Schools, beginners and travellers need a small acoustic ukulele that can live in a bag, go from a dry classroom to a damp beach, and still play in tune without a specialist's care. It is a four-string soprano ukulele, held against the chest, fretted with the left hand and strummed with the right. It must sound without an amplifier. Players tune it themselves, by finger and thumb, and buy ordinary soprano strings for it.

The strings are nylon, 0.6 to 0.9 mm thick, without ball ends. They are tuned to G, C, E and A (392, 262, 330 and 440 Hz). A player may overtighten them, so each is rated at 45 N. The instrument stays strung for years.

| Need | Target or limit |
|---|---|
| Yearly volume | 50,000 |
| Room in the bag | 600 × 210 × 85 mm |
| Mass, strung | 500 g at most |
| Scale, to suit soprano strings and fingering | 330 to 360 mm |
| Range | at least 12 semitones on each string |
| Octave on each string | true within 10 cents |
| String height over the twelfth fret, at pitch | 3 mm at most, with no open string touching a fret |
| Change of string height with 4 × 45 N, held for years | 0.5 mm at most |
| Tuning effort at 45 N | 0.15 N m at most |
| Setting of the tuners | stays put when let go |
| Climate | 0 to 40 °C, 20 to 90% relative humidity |

## Design

**What the strings ask for**

Four strings at 45 N pull with 180 N, all on the front of the instrument. Three places feel it most.

- The bridge: the strings cross it 10 mm above the top, so they try to tip it forward with 180 × 10 = 1,800 N mm.
- The neck joint: they pass about 8.4 mm above the top's face, which gives 180 × 8.4 = 1.5 N m. This tries to open the heel at its far edge.
- The tuners: a 0.9 mm string on a 5.85 mm post has a lever of 3.4 mm, so each post sees 45 × 3.4 = 152 N mm.

The pull never rests, so creep matters as much as strength.

**Fitting a soprano into the bag**

I choose a 346 mm scale and put the twelfth fret exactly at the neck joint, 173 mm from the zero fret. The body is 246 mm long, the neck reaches 179 mm to the back of the nut, and the head adds 110 mm: 535 mm in all. The lower bout is 183.5 mm wide. The back stands 62 mm behind the top and the strings about 11 mm in front of it, so the depth is 73 mm.

**Plastic where weather bends wood, wood where the sound is made**

A carved wooden neck is stiffer than a plastic one, but it moves with humidity, and 50,000 of them need much machining. Bent wooden sides add joints that damp can open. I mould the bowl and the neck in ABS, with 20% glass against creep.

One moulding for both would save the joint. But the head leans back 10°, and a mould that opens square to the top would need slides for the four post holes. As a separate piece, the neck can be drawn square to its head. Only the screw pilot in the heel and the screw's hole in the shell then need slides.

The top is different. ABS is about twice as dense as linden plywood and much less stiff along the outer grain, so an ABS top would be heavy and dull. I use 2 mm linden plywood with a 50 mm sound hole. Two spruce braces, 10 mm high, cross it on either side of the hole.

**A hollow neck that closes into a box**

The neck has 2.5 mm walls and 1.25 mm ribs, cored from its front. An open trough like this twists and bends easily. The fretboard, bonded over it, makes it a closed box. The weak place would be just past the nut, where the fretboard stops, so a tongue runs on for 22 mm under the head's veneer. I estimate about 3.5 MPa there at full pull, still to be tested.

The head's lean keeps the strings down. The nearest turns on the posts lie 6 mm above the head's face. On a flat head they would be level with the 6.1 mm zero fret, and the strings would rattle on it. With 10° of lean they fall about 6 mm on the way to the nearer posts.

**Frets without fretting**

Sixteen metal frets on each instrument would mean 800,000 to set every year. I mould the board, zero fret, 15 frets and nut as one piece. The zero fret is 0.1 mm higher than the others and sets the height of the open strings; the nut only spaces them. With the saddle's crown at 10 mm, the strings clear fret 1 by 0.32 mm and fret 12 by 2.0 mm before loading. The saddle stands 2 mm beyond the nominal scale, to make up for the stretch of a pressed string.

**Tuners that hold by themselves**

A plain friction peg must resist 152 N mm to hold the string, so winding takes at least twice that, 0.30 N m: double the limit. A worm and wheel solves both problems. The wheel has 18 teeth of module 0.4, and the worm has one start on a 5 mm pitch diameter. Its lead angle is 4.6°, so friction above about 0.08 holds the string.

With a friction of 0.15, drag in the post's bearings raises its torque to about 215 N mm, or 60 N at the teeth. The thread then takes 60 × 2.5 × tan 13.7° = 37 N mm, the thrust collar about 22 N mm and the shaft's bearings about 9 N mm, so the button needs about 0.07 N m.

The worm lies in two hooks bent up from the tuner's plate. Their mouths face the wheel, so the teeth press the shaft into their unbroken backs.

**Anchoring 180 N in thin wood**

The strings are tied round a bar on the bridge, which suits any gauge and needs no ball ends. The ABS bridge has about 1,230 mm² of glue, so the shear is 180 / 1,230 = 0.15 MPa. Two screws from below keep its tail from peeling, and a birch plywood plate under the top spreads their load.

At the other end, the heel is keyed into the shell and cemented to an upright pad. A screw crosses the joint 35 mm behind the top's face and backs up the cement: 1.5 N m / 35 mm = 43 N if it worked alone.

**Processes for 50,000 a year**

- Shell, neck, fretboard, bridge and saddle are injection moulded. The textured shell gets 3° of draft, and the neck, fretboard and bridge 1.5° on their outer walls. The bridge's tunnels are cored from below, so they need no slides. Shell, neck and fretboard are of ABS with 20% glass, which wears moulds faster, so theirs are hardened. Bridge and saddle are of plain ABS.
- Soundboard, head veneer and bridge plate are laser-cut, which allows only through cuts in one thickness. The braces are routed from spruce strip.
- Each tuner piece is needed 200,000 times. The steel plates come from a progressive die. Worms and posts are turned from free-cutting steel, and brass wheels are turned, broached and hobbed. Brass bushings are cold-headed. Buttons are moulded onto the worms.
- Screws, washers and strings are bought.

**Closing the body late**

1. Lay each worm, with its button, in its plate and pinch the hooks. Add post, wheel, washer and screw, and grease.
2. Glue the braces under the loose top, bond the bridge, add the bridge plate and drive its screws. They are hard to reach later.
3. Bond the neck to the shell and drive its screw from inside the bowl.
4. Glue in the top, then the fretboard, then the head veneer.
5. Press in the bushings and screw on the tuners.
6. Set the saddle and string up.

**Check against the brief**

- Volume: the processes are chosen for 50,000 a year, but that output isn't shown yet. Cycle times, assembly hours and cost must be worked out.
- Room in the bag: met, 535 × 184 × 73 mm within 600 × 210 × 85 mm.
- Mass: about 465 g by calculation, against 500 g at most. The glass makes 284 cm³ of plastic heavier by 0.14 g/cm³, which is 40 g of it. Glue and thicker walls could use up the margin, so a strung sample must be weighed.
- Scale: met, 346 mm, between 330 and 360 mm.
- Range: met, 15 semitones where 12 are asked.
- Octave within 10 cents: to be tested with real strings.
- String height: 2.0 mm unloaded at fret 12. For plain ABS I estimate 2.2 mm at pitch and 2.6 mm after years, and the glass lowers both; to be tested. Unloaded, the open strings clear every fret's top, the first by only 0.32 mm, so strumming must show whether they touch it.
- Change of string height: missed. With plain ABS I estimate 0.4 mm when the full pull is put on, but about 1.0 mm after years of it, and 0.6 mm after years at normal pitch. A steel bar would stiffen only the neck, while shell and top creep too. Neck, fretboard and shell therefore all have 20% glass, which makes them about twice as stiff. That brings the 1.0 mm down to 1.0 / 2 = 0.5 mm at best, and the top's share of it doesn't shrink. How much stiffer the top's braces must be has still to be worked out, and the model doesn't have such braces. Before release, a long test at 180 N must keep the strings within their 0.5 mm. Whether the filled frets wear the strings must still be checked.
- Tuning effort: met by calculation, about 0.07 N m with grease, against 0.15 N m. A dry tuner could miss it, so how long the grease lasts must be tested.
- Setting stays put: to be tested with the grease. The lead angle holds it as long as friction stays above about 0.08.
- Climate: to be tested, above all creep at 40 °C and the wooden top's movement from 20 to 90% humidity.
- Sound without an amplifier: not shown yet. It must be tried with the stiffer braces, which may make the top quieter.

Other weak spots remain. A slack button turns about 60° before it bites: 0.15 mm of end float and 0.06 mm of backlash on a 1.26 mm lead. The neck's deepest ribs thicken with their draft to over half the wall, and the tie bar and solid buttons are thick, so all may show sink marks. The saddle's ends have no draft. The glue line round the rim is the top's only seal, and a gap in it will buzz.

design.py (build123d, millimetres) builds the pieces and their assembly, and ends with product, the parts list, where each made piece names the folder of its shop programs. Its other words: bodies: what moves as one, the first standing still; joins: how the copies of a body hold; joints: a tree, each at 0 in the pose drawn; holds_by: the pair that keeps a setting, or hand, or load; couples: gears, screws, belts and cables; cables: drawn only; order: each copy with the way it comes from, and how far; show: about six seconds of the product at work; stands: false if it is held, hung or bolted down; set: formed after fitting; carries: the load of its use; yearly: how many are made in a year; spec: the ratings, loads, sizes and flows of such a product.

FILE: design.py
"""Soprano travel ukulele: moulded bowl and neck, plywood top, four open worm tuners.

Shell and neck share one frame: X runs from the neck joint to the tail, Y across,
Z from the face of the top toward the back.
"""
from math import acos, atan, atan2, copysign, cos, degrees, pi, radians, sin, tan

from build123d import *


# Strings
SCALE, SETBACK = 346, 2
ZERO_FRET, SADDLE_X = -SCALE / 2, SCALE / 2 + SETBACK
GAUGES = (0.65, 0.9, 0.75, 0.6)  # nylon: G, C, E, A
NUT_SPREAD, BRIDGE_SPREAD = 28, 40  # between the outer strings
STRING_PULL = 45  # newtons each as rated; 24 to 30 at pitch

# Mouldings and joints
WALL, RIB, ROOT_R = 2.5, 1.25, 0.7
DRAFT, GRAIN_DRAFT, RIB_DRAFT, PIN_DRAFT = 1.5, 3, 0.5, 0.6
KEY_GAP, PLY_GAP, CHAMFER = 0.15, 0.4, 0.3

# Shell
END_FLAT = 22  # half width of the flat under the heel
BOUTS = [(41, 87), (110, 17), (50, -51), (133, 18), (70, 94)]  # radius and turn of each arc
BACK_EDGE = 8
GATE_X, GATE_MARK, GATE_SINK, SPRUE = 120, 25, 1.5, 3.5
DEPTH, ARCH_ALONG, ARCH_ACROSS = 62, 700, 260  # crown and radii of the back
SHELL_WALL, LIP = 3, 1

# Neck. Shaft and heel are as wide as the fretboard
NUT_WIDTH, HEEL_WIDTH = 35, 43
NUT_X = ZERO_FRET - 6  # back of the nut, where the head breaks away
OVAL = 0.55  # fullness of an elliptic section
SHOULDER_ROWS = [(-214, 43, 29), (-206, 35, 25), (-198, 28.5, 21), (-188, 22, 17), (-179, 18.5, 15)]  # x, half, depth
SHAFT_ROWS = [(-168, 15), (-156, 15.5), (-143, 16), (-118, 17), (-93, 18), (-68, 19)]  # x, depth
HEEL_ROWS = [(-50, 20.5, 0.5), (-39, 23, 0.4), (-30, 27.5, 0.3), (-23.5, 33.5, 0.2),
             (-18.5, 41, 0.15), (-12.5, 51, 0.15), (-5, 58, 0.15), (6, 60, 0.15)]  # x, depth, fullness
HEEL_HEIGHT = 40  # where the flat cap cuts the rows off
CROSS_RIBS, THROAT_RIBS = range(-165, -30, 30), (-12.5, -6, 6, 12.5)

# Neck joint
KEY_WIDE, KEY_NARROW, KEY_HEIGHT, KEY_CORNER = 22, 16, 28, 4
NECK_SEAT_X, NECK_SEAT_Z, NECK_SEAT_WIDTH = 4.2, 34.5, 8
NECK_SCREW_HOLE = (3, 2, 5)  # outer radius, inner radius and length; it flares, since the screw leans
PAD_DRAFT, PAD_LEAN = 1, 6  # of its inner face, and of its flanks
HEEL_BOSS, HEEL_BOSS_Z, HEEL_BOSS_LENGTH = 7.2, 35.5, 12

# Head, measured along its face from the nut. A corner is x, y and radius.
HEAD_CORNERS = [(-116, 0, 10), (-101, 15.5, 25), (-97, 33.5, 2), (-47, 23, 130)]
HEAD_RUN_OUT, HEAD_EDGE, SHOULDER_EDGE = (-13, 29.5, 0), 1.5, 1.3
BLEND_X, BLEND_R = -20, 80  # where the back of the head sweeps into the neck
POST_XS, POST_Y = (-34.5, -73), 14.5
HEAD_ANGLE, HEAD_THICK = 10, 11
POST_BOSS, SCREW_BOSS, BOSS_TIE, BUSHING_HOLE = 11.5, 4.8, 3, 8
VENEER_SHOULDER = [(-20, 28, 1), (-9, 21, 50), (0, 18.3, 0)]

# Top and bracing
PLY = 2
SOUND_HOLE, SOUND_HOLE_X = 50, 72
BRACE_XS, BRACE_LENGTH, BRACE_WIDTH, BRACE_HEIGHT = (40, 106), 115, 6, 10
SCALLOP_LENGTH, SCALLOP_END = 25, 2
PATCH_LENGTH, PATCH_WIDTH, PATCH_CORNER = 44, 120, 8

# Fretboard
FRETS, MARKERS, MARKER_D, MARKER_DEPTH = 15, (5, 7, 10, 12), 5, 0.3
BOARD_END, BOARD_THICK, BOARD_SKIN, POCKET_CORNER = 34, 5, 3, 1
FRET_R, ZERO_FRET_R = 1, 1.1
NUT_LENGTH, NUT_HEIGHT, SLOT_FLARE = 4, 7.5, 8
NUT_AIR = 0.1  # under the strings, so that they bear on the zero fret
TONGUE_LENGTH, TONGUE_WIDTH = 22, 27
PEG_XS, PEG_D, PEG_LENGTH, PEG_PLAY = (CROSS_RIBS[0], CROSS_RIBS[-1]), 2.5, 2, 0.1

# Bridge, measured from the saddle
BRIDGE_FRONT, BRIDGE_BACK, BRIDGE_WIDTH, BRIDGE_HEIGHT = -4.5, 18, 52, 7.5
BRIDGE_MIDDLE, WING_LENGTH, WING_SPAN = (BRIDGE_FRONT + BRIDGE_BACK) / 2, 16, 72
TIE_FRONT, BRIDGE_SCREW_X, BRIDGE_CORE = 8.5, 13, 3
SPIGOT_D, SPIGOT_HOLE, SPIGOT_LENGTH = 6, 6.2, 2 * PLY - 1  # they end short, so that the washers clamp the wood
TUNNEL_X, TUNNEL_WIDTH, TUNNEL_HEIGHT, EYE_WIDTH, EYE_HEIGHT = 11.5, 5.5, BRIDGE_HEIGHT - WALL, 2, 4.5
SADDLE_THICK, SADDLE_PLAY, SADDLE_LENGTH, SADDLE_HEIGHT, SADDLE_CROWN = 3, 0.05, 46, 7.5, 1.4

# Tuner, measured from the post and the back of the head
MODULE, TEETH, SHIFT, BACKLASH, PRESSURE_ANGLE = 0.4, 18, 0.25, 0.06, 20
TOOTH_DEPTH, LEAD, WHEEL_D = 2.25 * MODULE, pi * MODULE, MODULE * (TEETH + 2 + 2 * SHIFT)
ROOT_WIDTH = LEAD / 2 - 2 * (TOOTH_DEPTH - MODULE) * tan(radians(PRESSURE_ANGLE))
WORM_PITCH_D, WORM_LENGTH, WORM_STUB, SHAFT_D = 5, 11, 7.5, 3.8
THREAD_LENGTH, THRUST_COLLAR = 6, 1
WORM_D, WORM_X = WORM_PITCH_D + 2 * MODULE, -(WORM_PITCH_D / 2 + MODULE * (TEETH / 2 + SHIFT))
LEAD_ANGLE = degrees(atan(MODULE / WORM_PITCH_D))  # under 5 degrees, so that a string can't unwind it
WORM_Z, WORM_PLAY, SHAFT_END, KNURL_LENGTH = 6.5, 0.15, 27, 7
WHEEL_WIDTH, HUB_D, SQUARE, SQUARE_CORNER, SQUARE_PLAY = 3.6, 6.2, 3.7, 0.3, 0.05
STRIP, BEND_R, END_PLAY, PLATE_SCREW_HOLE, PLATE_BORE = 1.2, 1, 0.1, 2.6, 5
WHEEL_SEAT, WHEEL_TOP, PUNCH_R = STRIP + END_PLAY, WORM_Z + WHEEL_WIDTH / 2, STRIP / 2
EAR_GAP, EAR_BACK, EAR_LIP = WORM_LENGTH + WORM_PLAY, -5.5, 2  # back and lip from the worm's axis
RUNNING_PLAY, EAR_TOP, EAR_CORNER, EAR_MOUTH = 0.1, 4.5, 5.5, 3.4
EAR_BORE, BEND_Y = SHAFT_D + RUNNING_PLAY, EAR_GAP / 2 - BEND_R
RELIEF, RELIEF_Y = 1.4, 3.9  # notches that reach past the bends
PLATE_TIP = [(-20.5, 0, 4), (-16.5, 5, 3), (-14.5, 8.5, PUNCH_R)]
PLATE_LOBE = [(0.5, 8, 2), (4, 8, 2), (7, 5, 5), (13.5, 2.5, 3.5)]
PLATE_WAIST = 5.5
PLATE_SCREW_XS = (-14, 8)
BUTTON_WIDTH, BUTTON_LENGTH, BUTTON_Y, COLLAR_D, COLLAR_Y = 17.5, 13.5, 24, 6, 17
BUTTON_THICK = 7

BUSHING_BORE, BUSHING_D, BUSHING_LENGTH, FLANGE_D, FLANGE = 6, BUSHING_HOLE, 6.5, 10.5, 1.2
POST_PLAY, POST_LENGTH, STRING_HOLE, STRING_MOUTH, STRING_HOLE_Z, WINDING = 0.15, 24, 1.8, 2.6, -19.5, 2.5
POST_D, PIVOT_D, POST_TOP = BUSHING_BORE - POST_PLAY, PLATE_BORE - RUNNING_PLAY, WHEEL_TOP - 0.3
WAIST_R, WAIST_DEPTH, TAP_DEPTH, TAP_DRILL, TAP_DRILL_DEPTH = 4, 0.5, 4.2, 1.6, 5.4

# Screws: thread, length, head diameter, head height. Washers: bore, outside, thickness. Pilots: mouth, depth.
PLATE_SCREW = (2.2, 9.5, 4.2, 1.8)
WHEEL_SCREW = (2, 4, 4, 1.6)
NECK_SCREW, BRIDGE_SCREW = (3.5, 13, 6.6, 2.9), (2.9, 9.5, 5.5, 2.4)
WHEEL_WASHER, BRIDGE_WASHER = (2.2, 5, 0.3), (3.2, 9, 0.8)  # ISO 7089 M2 and ISO 7093 M3
HEEL_PILOT, BRIDGE_PILOT, PLATE_PILOT = (2.9, 14), (2.4, 9), (1.8, HEAD_THICK)

# Frames and patterns
FAR = 600  # longer than the instrument
BASE = (Align.CENTER, Align.CENTER, Align.MIN)
HANG = (Align.CENTER, Align.CENTER, Align.MAX)
FRONT = Rot(180, 0, 0)  # Z out of the top
HEAD = Pos(NUT_X, 0, 0) * Rot(0, HEAD_ANGLE, 0)  # Z from the head's face to its back
END_WALL = Plane.YZ  # where the heel meets the shell
NECK_SEAT = Pos(NECK_SEAT_X, 0, NECK_SEAT_Z) * Rot(0, 90 + HEAD_ANGLE, 0)  # leans toward the open rim
GATE_LAND = Plane(Pos(SHELL_WALL - CHAMFER, 0, 0) * Rot(0, 90 + HEAD_ANGLE, 0))  # on the end of the key
TUNERS = [(POST_XS[0], 1), (POST_XS[1], 1), (POST_XS[1], -1), (POST_XS[0], -1)]  # x and side: G, C, E, A
POSTS = [(x, side * POST_Y) for x, side in TUNERS]
PLATE_SCREWS = [(x + dx, y) for x, y in POSTS for dx in PLATE_SCREW_XS]
BRIDGE_SCREWS = [(BRIDGE_SCREW_X, side * BRIDGE_SPREAD / 3) for side in (1, -1)]


def polar(radius, angle):
    return radius * cos(radians(angle)), radius * sin(radians(angle))


def fret_x(n):
    return ZERO_FRET + SCALE * (1 - 2 ** (-n / 12))


def neck_half(x):
    return (HEEL_WIDTH + (NUT_WIDTH - HEEL_WIDTH) * x / ZERO_FRET) / 2


def string_ys(spread):
    return [spread * (n - 1.5) / 3 for n in range(4)]


def both_sides(corners):
    """The corners of one half and their mirror images, anticlockwise."""
    return [(x, -y, r) for x, y, r in corners if y] + corners[::-1]


def outline(corners):
    """A symmetric face from the rounded corners of one half."""
    corners = both_sides(corners)
    with BuildSketch() as sketch:
        Polygon(*[corner[:2] for corner in corners], align=None)
        for x, y, radius in corners:
            if radius:
                fillet(sketch.vertices().sort_by_distance((x, y, 0))[0], radius)
    return sketch.sketch


def pin(d, depth):
    """A drafted pin that narrows downward from Z = 0."""
    with BuildPart() as part:
        Cone(d / 2 - depth * tan(radians(PIN_DRAFT)), d / 2, depth, align=HANG)
    return part.part


def body_outline(inset=0):
    with BuildSketch() as sketch:
        with BuildLine():
            start, heading = Vector(inset, -END_FLAT), Vector(0, -1)
            for radius, turn in BOUTS:
                arc = JernArc(start, heading, radius - copysign(inset, turn), turn)
                start, heading = arc @ 1, arc % 1
            mirror(about=Plane.XZ)
            TangentArc(start, (start.X, -start.Y), tangent=heading)
            Line((inset, END_FLAT), (inset, -END_FLAT))
        make_face()
    return sketch.sketch


def bowl(inset=0):
    """The solid form of the body, or of the room inside it."""
    axis = Axis((GATE_X, 0, DEPTH - ARCH_ALONG), (0, 1, 0))
    with BuildSketch(Plane.YZ.offset(GATE_X)) as arch:
        with BuildLine():
            centre = Vector(0, DEPTH - ARCH_ACROSS)
            arc = Spline([centre + polar(ARCH_ACROSS - inset, angle) for angle in range(65, 120, 10)])
            Polyline(arc @ 1, ((arc @ 1).X, -1), ((arc @ 0).X, -1), arc @ 0)
        make_face()
    with BuildPart() as form:
        extrude(body_outline(inset), DEPTH + 1, taper=GRAIN_DRAFT)
        revolve(arch.sketch.rotate(axis, -15).faces(), axis, 30, mode=Mode.INTERSECT)
        fillet(form.faces().sort_by(Axis.Z)[-1].edges(), BACK_EDGE - inset)
    return form.part


def key_outline(grow=0):
    """The heel's tapered key; it runs on past the face."""
    wide, narrow, height = KEY_WIDE / 2 + grow, KEY_NARROW / 2 + grow, KEY_HEIGHT + grow
    with BuildSketch() as sketch:
        Polygon((-wide, -1), (wide, -1), (narrow, height), (-narrow, height), align=None)
        fillet(sketch.vertices().group_by(Axis.Y)[-1], KEY_CORNER + grow)
    return sketch.sketch


def heel_pad(inset=0):
    """The upright, smooth face on the drafted end of the shell, to which the heel is bonded."""
    with BuildSketch() as pad:
        Trapezoid(2 * (END_FLAT - inset), HEEL_HEIGHT - inset, 90 - PAD_LEAN, align=(Align.CENTER, Align.MIN))
    return pad.sketch


def neck_socket():
    """The notch for the heel's key, and the screw hole behind it."""
    with BuildPart() as socket:
        extrude(END_WALL * key_outline(KEY_GAP), NECK_SEAT_X)
        with Locations(END_WALL * Pos(0, NECK_SEAT_Z)):
            Cone(*NECK_SCREW_HOLE, align=BASE)
    return socket.part


def make_shell():
    with BuildPart() as shell:
        add(bowl())  # the fine grain that the mould gives it is drawn smooth
        extrude(END_WALL * heel_pad(), SHELL_WALL)
        add(bowl(SHELL_WALL), mode=Mode.SUBTRACT)
        extrude(body_outline(LIP), PLY, taper=GRAIN_DRAFT, mode=Mode.SUBTRACT)  # ledge for the top
        with Locations((GATE_X, 0, DEPTH - GATE_SINK - SHELL_WALL)):  # keeps the wall even
            Cone(GATE_MARK / 2, GATE_MARK / 2 + SHELL_WALL, SHELL_WALL, align=BASE)
        with Locations((GATE_X, 0, DEPTH - GATE_SINK)):  # sunk gate mark and the stub of the sprue
            Cone(GATE_MARK / 2 - GATE_SINK, GATE_MARK / 2 + GATE_SINK, 2 * GATE_SINK, align=BASE, mode=Mode.SUBTRACT)
            Cone(SPRUE / 2 + GATE_SINK, SPRUE / 2, GATE_SINK, align=BASE)
        with BuildSketch(END_WALL.offset(SHELL_WALL).rotated((0, PAD_DRAFT, 0))):  # cores the pad
            add(heel_pad(WALL))
        extrude(amount=SHELL_WALL, mode=Mode.SUBTRACT)
        with Locations(NECK_SEAT):  # ramp that seats the neck screw
            Box(NECK_SEAT_WIDTH, NECK_SEAT_WIDTH, WALL, align=HANG)
        add(neck_socket(), mode=Mode.SUBTRACT)
    return shell.part


def neck_sections(inset):
    """D-shaped sections from the head's shoulders to the heel, set in square to the skin."""
    rows = [(*row, OVAL) for row in SHOULDER_ROWS]
    rows += [(x, neck_half(x), depth, OVAL) for x, depth in SHAFT_ROWS]
    rows += [(x, neck_half(x), depth, fullness) for x, depth, fullness in HEEL_ROWS]
    sections, foot = [], -0.2  # they start just past the face, which trims them
    for a, (x, half, depth, fullness), b in zip(rows[:1] + rows, rows, rows[1:] + rows[-1:]):
        flare, rise = atan2(b[1] - a[1], b[0] - a[0]), atan2(b[2] - a[2], b[0] - a[0])
        wide, deep, crown = half - inset * cos(flare), depth - inset * cos(rise), fullness * half - 0.8 * inset
        with BuildSketch(Plane.YZ.offset(x + inset * sin(rise))) as sketch:
            with BuildLine():
                Bezier((wide, foot), (wide - 0.04 * deep, (0.3 + fullness / 2) * deep), (crown, deep), (0, deep))
                mirror(about=Plane.YZ)
                Line((-wide, foot), (wide, foot))
            make_face()
        sections.append(sketch.sketch)
    return sections


def neck_form(inset=0):
    """The solid form of head, shaft and heel, or of the room inside them."""
    def on_head(x, z):
        place = (HEAD * Pos(x, 0, z)).position
        return place.X, place.Z

    back, cap, tip = HEAD_THICK - inset, HEEL_HEIGHT - inset, HEAD_CORNERS[0][0]
    with BuildPart() as plan:  # the head's outline; it leaves the shaft alone
        with BuildSketch(HEAD):
            add(outline([*HEAD_CORNERS, HEAD_RUN_OUT]))
            if inset:
                offset(amount=-inset, kind=Kind.INTERSECTION)
        extrude(amount=HEAD_THICK + 1, taper=DRAFT)
        with Locations(HEAD * Pos(HEAD_RUN_OUT[0] - 3, 0, 0)):
            Box(FAR, FAR, FAR, align=(Align.MIN, Align.CENTER, Align.CENTER))
    with BuildPart() as carving:  # shoulders, shaft and heel; it leaves the head alone
        loft(neck_sections(inset))
        with Locations((SHOULDER_ROWS[0][0] + 2, 0, 0)):
            Box(FAR, FAR, FAR, align=(Align.MAX, Align.CENTER, Align.CENTER))
    with BuildPart() as form:
        with BuildSketch(Plane.XZ):  # side view
            with BuildLine():
                flat = Line(on_head(tip, back), on_head(BLEND_X, back))
                blend = JernArc(flat @ 1, flat % 1, BLEND_R + inset, 25)
                Polyline(blend @ 1, ((blend @ 1).X, cap), (-inset, cap), (-inset, 0), (NUT_X, 0), on_head(tip, 0),
                         flat @ 0)
            make_face()
        extrude(amount=HEEL_WIDTH, both=True)
        add(plan.part, mode=Mode.INTERSECT)
        rim = form.faces().filter_by(Plane(HEAD)).sort_by(Axis.Z)[-1].edges()
        fillet(rim.filter_by_position(Axis.X, -SCALE, NUT_X + VENEER_SHOULDER[0][0]), ROOT_R if inset else HEAD_EDGE)
        add(carving.part, mode=Mode.INTERSECT)
        if not inset:  # the shoulders blend into the back and the sides of the head
            skin = form.faces().sort_by(SortBy.AREA)[-1].edges().filter_by_position(Axis.Z, WALL, FAR)
            fillet(skin.filter_by_position(Axis.X, -SCALE, fret_x(1)), SHOULDER_EDGE)
    return form.part


def cross_rib(x):
    """Its place just above the neck's face; it leans as the mould opens."""
    return Pos(x, 0, -1) * Rot(0, HEAD_ANGLE, 0)


def neck_ribs():
    """Ribs and bosses inside the neck."""
    swell = HEAD_THICK * tan(radians(PIN_DRAFT))
    first, last = min(PLATE_SCREWS)[0], max(PLATE_SCREWS)[0]
    cross_ribs, head_ribs = [cross_rib(x) for x in CROSS_RIBS], [HEAD * Pos(x, 0, 0) for x in POST_XS]
    with BuildPart() as ribs:
        with BuildSketch(Plane.XY.offset(-1)):  # under the nut and the fretboard's tongue
            with Locations([(NUT_X, y) for y in THROAT_RIBS]):
                Rectangle(FAR, RIB)
        extrude(amount=HEEL_HEIGHT, taper=-RIB_DRAFT)
        split(bisect_by=Plane(head_ribs[0] * Plane.YZ.location))
        split(bisect_by=Plane(cross_ribs[0] * Plane.YZ.location), keep=Keep.BOTTOM)
        with BuildSketch(Plane.XY.offset(-1)):  # spine, which ends before the deep heel
            Rectangle(FAR, RIB)
        extrude(amount=HEEL_HEIGHT, taper=-RIB_DRAFT)
        split(bisect_by=Plane(cross_ribs[-1] * Plane.YZ.location), keep=Keep.BOTTOM)
        with BuildSketch(*cross_ribs):
            Rectangle(RIB, HEEL_WIDTH)
        extrude(amount=HEEL_HEIGHT, taper=-RIB_DRAFT)
        for places, d in ((POSTS, POST_BOSS), (PLATE_SCREWS, SCREW_BOSS)):
            with Locations(HEAD), Locations(places):
                Cone(d / 2, d / 2 + swell, HEAD_THICK, align=BASE)
        with BuildSketch(*head_ribs):
            Rectangle(RIB, 2 * POST_Y)
        with BuildSketch(HEAD):  # ties between the bosses of each side
            with Locations([((first + last) / 2, y) for y in (POST_Y, -POST_Y)]):
                Rectangle(last - first, RIB)
            with Locations([(x + POST_BOSS / 2, y) for x, y in POSTS]):
                Rectangle(SCREW_BOSS, BOSS_TIE)
        extrude(amount=HEAD_THICK, taper=-RIB_DRAFT)
        with BuildSketch(END_WALL) as boss:  # for the neck screw, lying on the heel cap
            with Locations((0, HEEL_BOSS_Z)):
                Trapezoid(HEEL_BOSS, HEEL_BOSS, 90 - DRAFT, rotation=180)
            fillet(boss.vertices().group_by(Axis.Y)[0], 0.4 * HEEL_BOSS)
        extrude(amount=-HEEL_BOSS_LENGTH)
    return ribs.part


def post_holes():
    return [HEAD * Pos(x, y) * FRONT * pin(BUSHING_HOLE, HEAD_THICK) for x, y in POSTS]


def tongue_seat():
    """The fretboard runs on under the veneer as a tongue, which closes the neck's box past the nut."""
    with BuildPart() as part:
        with BuildSketch(HEAD):
            Rectangle(2 * (TONGUE_LENGTH + 1), TONGUE_WIDTH)
        extrude(amount=WALL, taper=DRAFT)
        split(bisect_by=Plane.YZ.offset(NUT_X + WALL), keep=Keep.BOTTOM)
    return part.part


def make_neck():
    with BuildPart() as room:
        add(neck_form(WALL))
        extrude(END_WALL.offset(SHELL_WALL - WALL) * key_outline(-WALL), -2 * WALL)
        add(neck_ribs(), mode=Mode.SUBTRACT)
        cells = room.solids().filter_by_position(Axis.X, CROSS_RIBS[0], CROSS_RIBS[-1])
        fillet(cells.edges().filter_by_position(Axis.Z, ROOT_R, HEEL_HEIGHT), ROOT_R)
    with BuildPart() as neck:
        add(neck_form())
        extrude(END_WALL.offset(SHELL_WALL) * key_outline(), SHELL_WALL + 1, dir=(-1, 0, 0))
        split(bisect_by=Plane.XY)
        split(bisect_by=GATE_LAND, keep=Keep.BOTTOM)
        add([room.part, *post_holes(), NECK_SEAT * pin(*HEEL_PILOT)], mode=Mode.SUBTRACT)
        add(tongue_seat(), mode=Mode.SUBTRACT)  # its step in the ribs places the frets lengthwise
        with BuildSketch(*[cross_rib(x) for x in PEG_XS]):  # notches for the fretboard's pegs
            Rectangle(2 * PEG_D, PEG_D + PEG_PLAY)
        extrude(amount=2 * PEG_LENGTH, taper=PIN_DRAFT, mode=Mode.SUBTRACT)
        with Locations(HEAD * Pos(0, 0, HEAD_THICK)), Locations(PLATE_SCREWS):
            add(pin(*PLATE_PILOT), mode=Mode.SUBTRACT)
    return neck.part


def make_soundboard():
    with BuildPart() as top:
        with BuildSketch():
            add(body_outline(LIP + PLY_GAP))
            RectangleRounded(2 * (SHELL_WALL + PLY_GAP), KEY_WIDE + 2 * PLY_GAP, 0.5, mode=Mode.SUBTRACT)  # key notch
            with Locations((SOUND_HOLE_X, 0)):
                Circle(SOUND_HOLE / 2, mode=Mode.SUBTRACT)
            with Locations((SADDLE_X, 0)), Locations(BRIDGE_SCREWS):
                Circle(SPIGOT_HOLE / 2, mode=Mode.SUBTRACT)
        extrude(amount=PLY)
    return top.part


def make_brace():
    end = BRACE_LENGTH / 2
    with BuildPart() as brace:
        with BuildSketch():
            with BuildLine():
                foot = Polyline((0, 0), (end, 0), (end, SCALLOP_END))
                scallop = TangentArc(foot @ 1, (end - SCALLOP_LENGTH, BRACE_HEIGHT), tangent=(-1, 0))
                Line(scallop @ 1, (0, BRACE_HEIGHT))
                mirror(about=Plane.YZ)
            make_face()
        extrude(amount=BRACE_WIDTH)
    return brace.part

def make_bridge_plate():
    with BuildPart() as patch:
        with BuildSketch():
            with Locations((BRIDGE_MIDDLE, 0)):
                RectangleRounded(PATCH_LENGTH, PATCH_WIDTH, PATCH_CORNER)
            with Locations(BRIDGE_SCREWS):
                Circle(SPIGOT_HOLE / 2, mode=Mode.SUBTRACT)
        extrude(amount=PLY)
    return patch.part

def make_head_veneer():
    with BuildPart() as veneer:
        with BuildSketch():
            add(outline(HEAD_CORNERS + VENEER_SHOULDER))
            with Locations(POSTS):
                Circle(BUSHING_HOLE / 2 + KEY_GAP, mode=Mode.SUBTRACT)
        extrude(amount=PLY)
    return veneer.part


def board_outline(inset=0):
    return outline([(x, neck_half(x) - inset, 0) for x in (NUT_X + inset, BOARD_END - inset)])


def make_fretboard():
    """Board, frets, nut and tongue in one moulding, cored from below. Two pegs centre it on the neck."""
    with BuildPart() as coring:
        with BuildSketch() as pockets:
            add(board_outline(WALL))
            Rectangle(FAR, RIB, mode=Mode.SUBTRACT)
            with Locations([(x, 0) for x in range(CROSS_RIBS.start, BOARD_END, CROSS_RIBS.step)]):
                Rectangle(RIB, HEEL_WIDTH, mode=Mode.SUBTRACT)
            fillet(pockets.vertices(), POCKET_CORNER)
        extrude(amount=BOARD_THICK - BOARD_SKIN, taper=DRAFT)
        fillet(coring.edges().group_by(Axis.Z)[-1], ROOT_R)
    with BuildPart() as board:
        with BuildSketch(Plane.XZ) as profile:
            with Locations((NUT_X, 0)):
                Trapezoid(NUT_LENGTH, NUT_HEIGHT, 90, 90 - DRAFT, align=Align.MIN)
                Rectangle(BOARD_END - NUT_X, BOARD_THICK, align=Align.MIN)
            fillet(profile.vertices().group_by(Axis.Y)[-1], FRET_R)
            with Locations([(fret_x(n), BOARD_THICK) for n in range(1, FRETS + 1)]):
                Circle(FRET_R)
            with Locations((ZERO_FRET, BOARD_THICK)):
                Circle(ZERO_FRET_R)
        extrude(amount=HEEL_WIDTH, both=True)
        extrude(board_outline(), NUT_HEIGHT + 1, taper=DRAFT, mode=Mode.INTERSECT)
        for side in (1, -1):  # fret ends are bevelled for the hand
            ends = [Vector(x, side * neck_half(x), BOARD_THICK + FRET_R) for x in (NUT_X + NUT_LENGTH, BOARD_END)]
            with BuildSketch(Plane(ends[0], x_dir=(0, 0, 1), z_dir=ends[1] - ends[0])):
                RegularPolygon(FRET_R, 4)
            extrude(amount=BOARD_END - NUT_X, mode=Mode.SUBTRACT)
        add(coring.part, mode=Mode.SUBTRACT)
        add(FRONT * tongue_seat())
        split(bisect_by=Plane.YZ.offset(NUT_X - TONGUE_LENGTH))
        with Locations([(x, 0) for x in PEG_XS]):
            add(pin(PEG_D, PEG_LENGTH))
        with BuildSketch(Plane.XY.offset(BOARD_THICK)):  # each slot of the nut is as wide at its floor as its string
            for y, gauge in zip(string_ys(NUT_SPREAD), GAUGES):
                with Locations((NUT_X, y)):
                    Rectangle(2 * NUT_LENGTH, gauge)
        extrude(amount=NUT_HEIGHT - BOARD_THICK, taper=-SLOT_FLARE, mode=Mode.SUBTRACT)
        with Locations([((fret_x(n - 1) + fret_x(n)) / 2, 0, BOARD_THICK) for n in MARKERS]):
            Hole(MARKER_D / 2, MARKER_DEPTH)
    return board.part


def bridge_coring():
    """An eye and a tunnel under the tie bar for each string, screw pilots and a hole that lightens the middle."""
    with BuildPart() as coring:
        with BuildSketch():
            with Locations([(TUNNEL_X, y) for y in string_ys(BRIDGE_SPREAD)]):
                Rectangle(2 * (TUNNEL_X - TIE_FRONT + 1), EYE_WIDTH)
        extrude(amount=EYE_HEIGHT, taper=2 * DRAFT)
        fillet(coring.edges().filter_by(Axis.X).group_by(Axis.Z)[-1], ROOT_R)
        with BuildSketch():
            with Locations([(BRIDGE_BACK, y) for y in string_ys(BRIDGE_SPREAD)]):
                RectangleRounded(2 * (BRIDGE_BACK - TUNNEL_X), TUNNEL_WIDTH, 2 * ROOT_R)
            with Locations((BRIDGE_SCREW_X, 0)):
                Circle(BRIDGE_CORE / 2)
        extrude(amount=TUNNEL_HEIGHT, taper=2 * DRAFT)
        fillet(coring.edges().group_by(Axis.Z)[-1], ROOT_R)
        with Locations((0, 0, -SPIGOT_LENGTH)), Locations(BRIDGE_SCREWS):
            add(FRONT * pin(*BRIDGE_PILOT))
    return coring.part


def make_bridge():
    """Glued and screwed to the top. The strings are tied round its bar, which holds any gauge."""
    with BuildPart() as bridge:
        with BuildSketch(Pos(BRIDGE_MIDDLE, 0, 0)):
            RectangleRounded(BRIDGE_BACK - BRIDGE_FRONT, BRIDGE_WIDTH, WALL)
        extrude(amount=BRIDGE_HEIGHT, taper=DRAFT)
        fillet(bridge.edges().group_by(Axis.Z)[-1], 2 * ROOT_R)
        with BuildSketch(Plane.XZ) as trough:  # between the saddle's rail and the tie bar
            with Locations(((TIE_FRONT - BRIDGE_FRONT) / 2, BRIDGE_HEIGHT)):
                Trapezoid(TIE_FRONT + BRIDGE_FRONT + 2, BRIDGE_HEIGHT - WALL, 80, rotation=180,
                          align=(Align.CENTER, Align.MIN))
                Rectangle(BRIDGE_BACK, WALL, align=(Align.CENTER, Align.MIN))
            fillet(trough.vertices(), ROOT_R)
        extrude(amount=BRIDGE_WIDTH, both=True, mode=Mode.SUBTRACT)
        with BuildSketch(Pos(BRIDGE_MIDDLE, 0, 0)):
            RectangleRounded(WING_LENGTH, WING_SPAN, WING_LENGTH / 4)
        extrude(amount=WALL, taper=DRAFT)
        with Locations(BRIDGE_SCREWS):  # screw bosses, which place it and the bridge plate on the top
            add(pin(SPIGOT_D, SPIGOT_LENGTH))
        with BuildSketch(Plane.XY.offset(WALL)):
            Rectangle(SADDLE_THICK + SADDLE_PLAY, SADDLE_LENGTH + 2 * KEY_GAP)
        extrude(amount=BRIDGE_HEIGHT, taper=-RIB_DRAFT, mode=Mode.SUBTRACT)
        add(bridge_coring(), mode=Mode.SUBTRACT)
    return bridge.part


def make_saddle():
    with BuildPart() as saddle:
        Box(SADDLE_THICK, SADDLE_LENGTH, SADDLE_HEIGHT, align=BASE)
        fillet(saddle.edges().filter_by(Axis.Y).group_by(Axis.Z)[-1], SADDLE_CROWN)
    return saddle.part


def plate_corners(ear):
    """Half of a tuner plate, with the ear's corners between the two bend reliefs."""
    left, right = WORM_X + EAR_BACK, WORM_X + EAR_LIP
    return [*PLATE_TIP, (left - RELIEF, RELIEF_Y, PUNCH_R), (left, RELIEF_Y, PUNCH_R),
            *[(WORM_X + x, y, r) for x, y, r in ear], (right, RELIEF_Y, PUNCH_R), (right + RELIEF, RELIEF_Y, PUNCH_R),
            (right + RELIEF, PLATE_WAIST, PUNCH_R), *PLATE_LOBE]


def tuner_plate(ear):
    """The plate with two brackets of that outline bent up from it."""
    with BuildPart() as plate:
        with BuildSketch(Plane.YZ.offset(WORM_X)):
            with Locations((0, 2 * WORM_Z)):
                RectangleRounded(EAR_GAP + 2 * STRIP, 4 * WORM_Z, BEND_R + STRIP)
            offset(amount=-STRIP, mode=Mode.SUBTRACT)
        extrude(amount=EAR_GAP, both=True)
        extrude(Plane.XZ * Pos(WORM_X, WORM_Z) * ear, EAR_GAP, both=True, mode=Mode.INTERSECT)
        with BuildSketch():
            add(outline(plate_corners([(EAR_BACK, BEND_Y, 0), (EAR_LIP, BEND_Y, 0)])))
        extrude(amount=STRIP)  # its coined rim is cut square
        Hole(PLATE_BORE / 2)
        with Locations([(x, 0) for x in PLATE_SCREW_XS]):
            Hole(PLATE_SCREW_HOLE / 2)
    return plate.part


def make_tuner_plate():
    """Each bracket is a hook, whose unbroken back takes the load of the teeth. Its mouth is narrower than the shaft."""
    with BuildSketch() as hook:
        with Locations((EAR_LIP, EAR_TOP)):
            Rectangle(EAR_LIP - EAR_BACK, EAR_TOP + WORM_Z + 1, align=Align.MAX)
        fillet(hook.vertices().sort_by_distance((EAR_BACK, EAR_TOP, 0))[0], EAR_CORNER)
        Circle(EAR_BORE / 2, mode=Mode.SUBTRACT)
        Rectangle(EAR_BORE, EAR_MOUTH, align=(Align.MIN, Align.CENTER), mode=Mode.SUBTRACT)
        fillet(hook.vertices().group_by(Axis.X)[-1], PUNCH_R)
    return tuner_plate(hook.sketch)


def worm_shaft():
    with BuildPart() as shaft:
        with Locations((0, 0, -WORM_STUB)):
            Cylinder(SHAFT_D / 2, WORM_STUB + SHAFT_END, align=BASE)  # its knurl is drawn plain
        chamfer(shaft.edges().filter_by(GeomType.CIRCLE), CHAMFER)
    return shaft.part


def make_worm():
    """One start, left-handed, so that a button turned anticlockwise raises the pitch. Plain collars take the thrust."""
    root, crest, turns = WORM_D / 2 - TOOTH_DEPTH, WORM_D / 2 + 0.1, round(THREAD_LENGTH / 2 / LEAD) + 1
    mouth = ROOT_WIDTH / 2 + (crest - root) * tan(radians(PRESSURE_ANGLE))
    with BuildPart() as groove:
        with BuildLine():
            Helix(LEAD, LEAD, WORM_PITCH_D / 2, lefthand=True)
        with BuildSketch(Plane.XZ):
            Polygon((root, -ROOT_WIDTH / 2), (crest, -mouth), (crest, mouth), (root, ROOT_WIDTH / 2), align=None)
        sweep(is_frenet=True)
    with BuildPart() as worm:
        Cylinder(WORM_D / 2, THREAD_LENGTH, rotation=(0, 0, 90))
        chamfer(worm.edges().filter_by(GeomType.CIRCLE), (WORM_D - SHAFT_D) / 2)
        for turn in range(-turns, turns):
            add(Pos(0, 0, turn * LEAD) * groove.part, mode=Mode.SUBTRACT)
        add(worm_shaft())
        with Locations([(0, 0, side * (WORM_LENGTH - THRUST_COLLAR) / 2) for side in (1, -1)]):
            Cylinder(WORM_D / 2, THRUST_COLLAR)
    return worm.part


def button_form():
    with BuildPart() as form:
        Sphere(1)
        scale(by=(BUTTON_WIDTH / 2, BUTTON_THICK / 2, BUTTON_LENGTH / 2))
        Cylinder(COLLAR_D / 2, BUTTON_Y - COLLAR_Y, align=HANG)
    return form.part


def make_button():
    with BuildPart() as button:
        add(button_form())
        add(Pos(0, 0, -BUTTON_Y) * worm_shaft(), mode=Mode.SUBTRACT)
    return button.part


def make_wheel():
    """Involute teeth that lean at the worm's lead angle, on a hub with a square bore."""
    pitch_r, tip_r, alpha = MODULE * TEETH / 2, WHEEL_D / 2, radians(PRESSURE_ANGLE)
    root_r, thick = tip_r - TOOTH_DEPTH, LEAD / 2 + 2 * SHIFT * MODULE * tan(alpha) - BACKLASH
    twist = -degrees(tan(radians(LEAD_ANGLE)) / pitch_r)  # in each millimetre

    def flank(r, middle, side):
        roll = acos(min(pitch_r * cos(alpha) / r, 1))
        return polar(r, middle + side * degrees(thick / 2 / pitch_r + tan(alpha) - alpha - tan(roll) + roll))

    with BuildSketch() as teeth:
        with BuildLine():
            for middle in range(0, 360, 360 // TEETH):
                rise, fall = [ThreePointArc(*[flank(r, middle, side) for r in (root_r, (root_r + tip_r) / 2, tip_r)])
                              for side in (-1, 1)]
                RadiusArc(rise @ 1, fall @ 1, -tip_r)
                RadiusArc(fall @ 0, flank(root_r, middle + 360 / TEETH, -1), -root_r)
        make_face()
    with BuildPart() as wheel:
        loft([Pos(0, 0, WORM_Z + z) * Rot(0, 0, twist * z) * teeth.sketch for z in (-WHEEL_WIDTH / 2, WHEEL_WIDTH / 2)])
        with Locations((0, 0, WHEEL_SEAT)):
            Cylinder(HUB_D / 2, WORM_Z - WHEEL_SEAT, align=BASE)
        with BuildSketch():
            RectangleRounded(SQUARE, SQUARE, SQUARE_CORNER)
        extrude(amount=WHEEL_TOP, mode=Mode.SUBTRACT)
    return wheel.part


def make_post():
    """The wheel is clamped on the steps under the square, so that the plate runs free on the pivot."""
    with BuildPart() as post:
        with BuildSketch(Plane.XZ) as profile:
            Polygon((0, -POST_LENGTH), (POST_D / 2, -POST_LENGTH), (POST_D / 2, -END_PLAY), (PIVOT_D / 2, -END_PLAY),
                    (PIVOT_D / 2, POST_TOP), (0, POST_TOP), align=None)
            chamfer(profile.vertices().filter_by(lambda v: v.X > 0 and abs(v.Y) > 1), CHAMFER)
            with Locations((POST_D / 2 - WAIST_DEPTH + WAIST_R, STRING_HOLE_Z)):
                Circle(WAIST_R, mode=Mode.SUBTRACT)
        revolve(axis=Axis.Z)
        with BuildSketch(Plane.XY.offset(WHEEL_SEAT)):
            Circle(POST_D)
            Rectangle(SQUARE - SQUARE_PLAY, SQUARE - SQUARE_PLAY, mode=Mode.SUBTRACT)
        extrude(amount=POST_TOP, mode=Mode.SUBTRACT)
        with Locations((0, 0, POST_TOP)):  # tapped M2
            Hole(WHEEL_SCREW[0] / 2, TAP_DEPTH)
            Hole(TAP_DRILL / 2, TAP_DRILL_DEPTH)
        for turn in (90, -90):  # both mouths are eased, so that they don't cut the string
            with Locations(Pos(0, 0, STRING_HOLE_Z) * Rot(turn, 0, 0) * Pos(0, 0, POST_D / 2 - WAIST_DEPTH)):
                CounterSinkHole(STRING_HOLE / 2, STRING_MOUTH / 2, POST_D, counter_sink_angle=90)
    return post.part


def make_bushing():
    """The crests of its straight knurl rise to 8.25 and bite into the tapered seat."""
    with BuildPart() as bushing:
        Cylinder(FLANGE_D / 2, FLANGE, align=HANG)
        Cylinder(BUSHING_D / 2, BUSHING_LENGTH, align=BASE)  # the knurl is drawn plain
        chamfer(bushing.edges().sort_by(Axis.Z)[-1], CHAMFER)
        fillet(bushing.edges().sort_by(Axis.Z)[0], FLANGE / 2)
        Hole(BUSHING_BORE / 2)
    return bushing.part


def make_screw(d, length, head_d, head_height, pointed=True):
    """A bought pan-head screw with a cross recess."""
    tip_r, tip_length = (0.1 * d, 0.8 * d) if pointed else (0.38 * d, 0.12 * d)
    with BuildPart() as screw:
        with BuildSketch(Plane.XZ) as profile:
            Polygon((0, -length), (tip_r, -length), (d / 2, tip_length - length), (d / 2, 0), (head_d / 2, 0),
                    (head_d / 2, head_height), (0, head_height), align=None)
            fillet(profile.vertices().sort_by_distance((head_d, head_d, 0))[0], 0.55 * head_height)
        revolve(axis=Axis.Z)
        with BuildSketch(Plane.XZ, Plane.YZ):
            Polygon((0.55 * d, head_height), (-0.55 * d, head_height), (0, 0.25 * head_height), align=None)
        extrude(amount=0.1 * d, both=True, mode=Mode.SUBTRACT)
    return screw.part


def make_washer(bore, d, thick):
    with BuildPart() as washer:
        Cylinder(d / 2, thick, align=BASE)
        Hole(bore / 2)
    return washer.part


POSE = Pos(0, 0, body_outline().bounding_box().max.Y) * Rot(90, 0, 0)
AT_BRIDGE = POSE * FRONT * Pos(SADDLE_X, 0, 0)
UNDER_BRIDGE = [POSE * Pos(SADDLE_X + x, y, 2 * PLY) for x, y in BRIDGE_SCREWS]
AT_TUNERS = [POSE * HEAD * Pos(x, y, HEAD_THICK) for x, y in POSTS]
AT_WORMS = [at * Pos(WORM_X, 0, WORM_Z) * Rot(-90 * side, 0, 0) for at, (_, side) in zip(AT_TUNERS, TUNERS)]
NUMBERS = (1, 2, 3, 4)


def point(place, *xyz):
    return (place * Pos(*xyz)).position


def way(place, *xyz):
    return point(place, *xyz) - place.position


def string_path(n):
    """Round the tie bar, over saddle and zero fret, through the nut, twice round the post and through its hole."""
    r, side, post = GAUGES[n] / 2, TUNERS[n][1], AT_TUNERS[n]
    at_bridge, at_nut, at_post = string_ys(BRIDGE_SPREAD)[n], string_ys(NUT_SPREAD)[n], -side * (POST_D / 2 + r)
    over, under = BRIDGE_HEIGHT + r, EYE_HEIGHT - r
    hitch = [(TIE_FRONT - 1, TUNNEL_HEIGHT), (TIE_FRONT + 1 - r, over), (BRIDGE_BACK + r, over),
             (BRIDGE_BACK + r, under), (TIE_FRONT, under)]
    breaks = [*[point(AT_BRIDGE, x, at_bridge, z) for x, z in hitch],
              point(AT_BRIDGE, r, at_bridge, WALL + SADDLE_HEIGHT + r),
              point(POSE * FRONT, ZERO_FRET, at_nut, BOARD_THICK + ZERO_FRET_R + r),
              point(POSE * FRONT, NUT_X, at_nut, BOARD_THICK + NUT_AIR + r),
              point(post, 0, at_post, STRING_HOLE_Z + WINDING)]
    path = []
    for a, b in zip(breaks, breaks[1:]):
        heading = (b - a).normalized()
        path += [["frame", a + heading * r, heading], ["frame", b - heading * r, heading]]
    for quarter in range(1, 9):
        coil = post * Pos(0, 0, STRING_HOLE_Z + WINDING * (1 - quarter / 8)) * Rot(0, 0, -90 * side * quarter)
        into_waist = side * WAIST_DEPTH * quarter / 8
        path.append([f"post {n + 1}", point(coil, 0, at_post + into_waist, 0), way(coil, -1, 0, 0)])
    return path + [[f"post {n + 1}", point(post, 0, side * y, STRING_HOLE_Z), way(post, 0, side, 0)]
                   for y in (-POST_D / 4, POST_D)]


if __name__ == "__main__":
    brace, plate, worm, button = make_brace(), make_tuner_plate(), make_worm(), make_button()
    wheel, post, bushing = make_wheel(), make_post(), make_bushing()
    bridge_screw, plate_screw = make_screw(*BRIDGE_SCREW), make_screw(*PLATE_SCREW)
    neck_screw, wheel_screw = make_screw(*NECK_SCREW), make_screw(*WHEEL_SCREW, pointed=False)
    bridge_washer, wheel_washer = make_washer(*BRIDGE_WASHER), make_washer(*WHEEL_WASHER)
    assembly = Compound(children=[
        POSE * make_shell(),  # Shell-1
        POSE * make_neck(),  # Neck-1
        POSE * NECK_SEAT * neck_screw,  # Neck screw-1
        POSE * make_soundboard(),  # Soundboard-1
        *[POSE * Pos(x - BRACE_WIDTH / 2, 0, PLY) * Plane.YZ.location * brace for x in BRACE_XS],  # Brace
        POSE * Pos(SADDLE_X, 0, PLY) * make_bridge_plate(),  # Bridge plate-1
        AT_BRIDGE * make_bridge(),  # Bridge-1
        *[at * bridge_washer for at in UNDER_BRIDGE],  # Bridge washer
        *[at * Pos(0, 0, BRIDGE_WASHER[2]) * bridge_screw for at in UNDER_BRIDGE],  # Bridge screw
        AT_BRIDGE * Pos(0, 0, WALL) * make_saddle(),  # Saddle-1
        POSE * FRONT * make_fretboard(),  # Fretboard-1
        POSE * HEAD * FRONT * make_head_veneer(),  # Head veneer-1
        *[at * Pos(0, 0, -HEAD_THICK - PLY) * bushing for at in AT_TUNERS],  # Bushing
        *[at * plate for at in AT_TUNERS],  # Tuner plate
        *[at * Pos(x, 0, STRIP) * plate_screw for at in AT_TUNERS for x in PLATE_SCREW_XS],  # Plate screw
        *[at * worm for at in AT_WORMS],  # Worm
        *[at * Pos(0, 0, BUTTON_Y) * button for at in AT_WORMS],  # Button
        *[at * post for at in AT_TUNERS],  # Post
        *[at * wheel for at in AT_TUNERS],  # Wheel
        *[at * Pos(0, 0, WHEEL_TOP) * wheel_washer for at in AT_TUNERS],  # Wheel washer
        *[at * Pos(0, 0, WHEEL_TOP + WHEEL_WASHER[2]) * wheel_screw for at in AT_TUNERS],  # Wheel screw
    ])

FROM_BACK, FROM_FRONT = way(POSE, 0, 0, 1), way(POSE, 0, 0, -1)
FROM_HEAD_BACK, FROM_HEAD_FACE = way(POSE * HEAD, 0, 0, 1), way(POSE * HEAD, 0, 0, -1)
LIP_RISE = (EAR_BORE - EAR_MOUTH) / 2
OFF_THE_WORM = [way(POSE * HEAD, -LIP_RISE, 0, -LIP_RISE), way(POSE * HEAD, -25, 0, 0)]

product = {
    "name": "Soprano travel ukulele",
    "yearly": 50000,

    "pieces": {
        "Shell": {"folder": "shell", "material": "ABS GF20", "finish": "#1e1f21 plastic"},
        "Neck": {"folder": "neck", "material": "ABS GF20", "finish": "#f8cb85 plastic"},
        "Fretboard": {"folder": "fretboard", "material": "ABS GF20", "finish": "#3a2a20 plastic"},
        "Bridge": {"folder": "bridge", "material": "ABS", "finish": "#3a2a20 plastic"},
        "Saddle": {"folder": "saddle", "material": "ABS", "finish": "#f2ecdc plastic"},
        # Top and veneer are linden plywood, the bridge plate birch
        "Soundboard": {"folder": "soundboard", "material": "plywood", "finish": "plywood"},
        "Head veneer": {"folder": "head_veneer", "material": "plywood", "finish": "plywood"},
        "Bridge plate": {"folder": "bridge_plate", "material": "plywood", "finish": "plywood"},
        "Brace": {"folder": "brace", "material": "spruce", "finish": "spruce"},
        "Tuner plate": {"folder": "tuner_plate", "material": "structural steel S355", "finish": "nickel", "set": True},
        "Worm": {"folder": "worm", "material": "free-cutting steel 11SMnPb30", "finish": "nickel"},
        "Button": {"folder": "button", "material": "ABS", "finish": "#121214 plastic"},
        "Wheel": {"folder": "wheel", "material": "brass C360", "finish": "nickel"},
        "Post": {"folder": "post", "material": "free-cutting steel 11SMnPb30", "finish": "nickel"},
        "Bushing": {"folder": "bushing", "material": "brass C260", "finish": "nickel"},
        "Neck screw": {"bought": "TAPPING 3.5x13"},
        "Bridge screw": {"bought": "TAPPING 2.9x9.5"},
        "Bridge washer": {"bought": "large washer ISO 7093 M3", "material": "steel", "finish": "zinc steel"},
        "Plate screw": {"bought": "TAPPING 2.2x9.5", "finish": "nickel"},
        "Wheel screw": {"bought": "ISO7045 M2x4", "finish": "blackened steel"},
        "Wheel washer": {"bought": "ISO7089 M2", "finish": "blackened steel"},
    },

    "bodies": {
        "frame": ["Shell-1"],
        **{f"key {n}": [f"Worm-{n}", f"Button-{n}"] for n in NUMBERS},
        **{f"post {n}": [f"Post-{n}", f"Wheel-{n}", f"Wheel washer-{n}", f"Wheel screw-{n}"] for n in NUMBERS},
    },
    "joins": [
        ["Neck-1", "Shell-1", "glue"],  # solvent cement, as wherever ABS meets ABS
        ["Soundboard-1", "Shell-1", "glue"],  # elastic; it fills the gap inside the lip
        ["Brace-1", "Soundboard-1", "glue"],
        ["Brace-2", "Soundboard-1", "glue"],
        ["Bridge plate-1", "Soundboard-1", "glue"],
        ["Bridge-1", "Soundboard-1", "glue"],  # epoxy under foot and wings, on bare wood
        ["Fretboard-1", "Neck-1", "glue"],
        ["Fretboard-1", "Soundboard-1", "glue"],
        ["Head veneer-1", "Neck-1", "glue"],  # epoxy
        ["Head veneer-1", "Fretboard-1", "glue"],  # epoxy, over the whole tongue
        ["Saddle-1", "Bridge-1", "rests"],  # not its weight but the strings hold it in its slot
        *[[f"Bushing-{n}", "Neck-1", "press"] for n in NUMBERS],
        *[[f"Button-{n}", f"Worm-{n}", "overmould"] for n in NUMBERS],
        *[[f"Wheel screw-{n}", f"Post-{n}", "glue"] for n in NUMBERS],  # thread-locking compound
    ],
    "joints": [
        *[{"name": f"tune {n}", "type": "hinge", "on": "frame", "moves": f"key {n}",
           "at": point(at, WORM_X, 0, WORM_Z), "axis": way(at, 0, 1, 0)} for n, at in zip(NUMBERS, AT_TUNERS)],
        *[{"name": f"wind {n}", "type": "hinge", "on": "frame", "moves": f"post {n}",
           "at": at.position, "axis": FROM_HEAD_BACK, "holds_by": [f"Worm-{n}", f"Wheel-{n}"]}
          for n, at in zip(NUMBERS, AT_TUNERS)],
    ],
    # Teeth, hooks, thrust collars, pivots and bushings run in lithium grease, NLGI 2
    "couples": [{"follows": f"wind {n}", "drive": f"tune {n}", "ratio": -1 / TEETH,
                 "between": [f"Wheel-{n}", f"Worm-{n}"]} for n in NUMBERS],
    # Bought nylon strings, which go on last; the twists of their timber hitches are left out
    "cables": [{"d": d, "finish": "white plastic", "through": string_path(n)} for n, d in enumerate(GAUGES)],
    "order": [
        *[{"group": f"tuner {n}", "steps": [
            {"put": [f"Worm-{n}"]},
            {"put": [f"Button-{n}"], "from": way(at, 0, 0, 1), "travel": 15},  # moulded in place
            {"put": [f"Tuner plate-{n}"], "path": OFF_THE_WORM},  # then its hooks are pinched shut
            {"put": [f"Post-{n}"], "from": FROM_HEAD_FACE, "travel": 15},
            {"put": [f"Wheel-{n}"], "from": FROM_HEAD_BACK, "travel": 15},
            {"put": [f"Wheel washer-{n}"], "from": FROM_HEAD_BACK, "travel": 15},
            {"put": [f"Wheel screw-{n}"], "from": FROM_HEAD_BACK, "travel": 15},  # then the tuner is greased
        ]} for n, at in zip(NUMBERS, AT_WORMS)],
        {"group": "top", "steps": [
            {"put": ["Soundboard-1"]},
            {"put": ["Brace-1", "Brace-2"], "from": FROM_BACK, "travel": 30},  # in a press jig that nests the top
            {"put": ["Bridge-1"], "from": FROM_FRONT, "travel": 30},
            {"put": ["Bridge plate-1"], "from": FROM_BACK, "travel": 30},
            {"put": ["Bridge washer-1", "Bridge washer-2"], "from": FROM_BACK, "travel": 30},
            {"put": ["Bridge screw-1", "Bridge screw-2"], "from": FROM_BACK, "travel": 30},
        ]},
        {"put": ["Shell-1"]},
        {"put": ["Neck-1"], "from": [-1, 0, 0], "travel": 30},  # in a jig that holds its face level with the rim
        {"put": ["Neck screw-1"], "path": [way(POSE * NECK_SEAT, 0, 0, 15), FROM_FRONT * DEPTH]},
        {"put": ["@top"], "from": FROM_FRONT, "travel": 40},
        {"put": ["Fretboard-1"], "from": FROM_FRONT, "travel": 30},
        {"put": ["Head veneer-1"], "from": FROM_HEAD_FACE, "travel": 30},
        {"put": [f"Bushing-{n}" for n in NUMBERS], "from": FROM_HEAD_FACE, "travel": 30},
        *[{"put": [f"@tuner {n}"], "from": FROM_HEAD_BACK, "travel": 45} for n in NUMBERS],
        {"put": [f"Plate screw-{n + 1}" for n in range(len(PLATE_SCREWS))], "from": FROM_HEAD_BACK, "travel": 30},
        {"put": ["Saddle-1"], "from": FROM_FRONT, "travel": 20},
    ],
    "show": [{"move": {f"tune {n}": side * 1080}, "seconds": 1.5} for n, (_, side) in zip(NUMBERS, TUNERS)],
    "stands": False,  # the player holds it
    "carries": [{"on": ["Bridge-1"], "newtons": 4 * STRING_PULL, "way": [-1, 0, 0]},
                {"on": [f"Post-{n}" for n in NUMBERS], "newtons": 4 * STRING_PULL, "way": way(POSE * HEAD, 1, 0, 0)}],
    "spec": {
        "size": [535, None, 183],
        "grams": 465,
        "work": [{"drive": f"tune {n}", "by": "finger", "out": f"wind {n}", "travel": 360 / TEETH,
                  "newtons": STRING_PULL * (POST_D + max(GAUGES)) / 2} for n in NUMBERS],
        "loads": [{"on": "Bridge-1", "newtons": 4 * STRING_PULL, "way": [-1, 0, 0],
                   "at": point(AT_BRIDGE, 0, 0, WALL + SADDLE_HEIGHT)},
                  *[{"on": f"Post-{n}", "newtons": STRING_PULL, "way": way(at, 1, 0, 0),
                     "at": point(at, 0, 0, STRING_HOLE_Z)} for n, at in zip(NUMBERS, AT_TUNERS)]],
    },
}
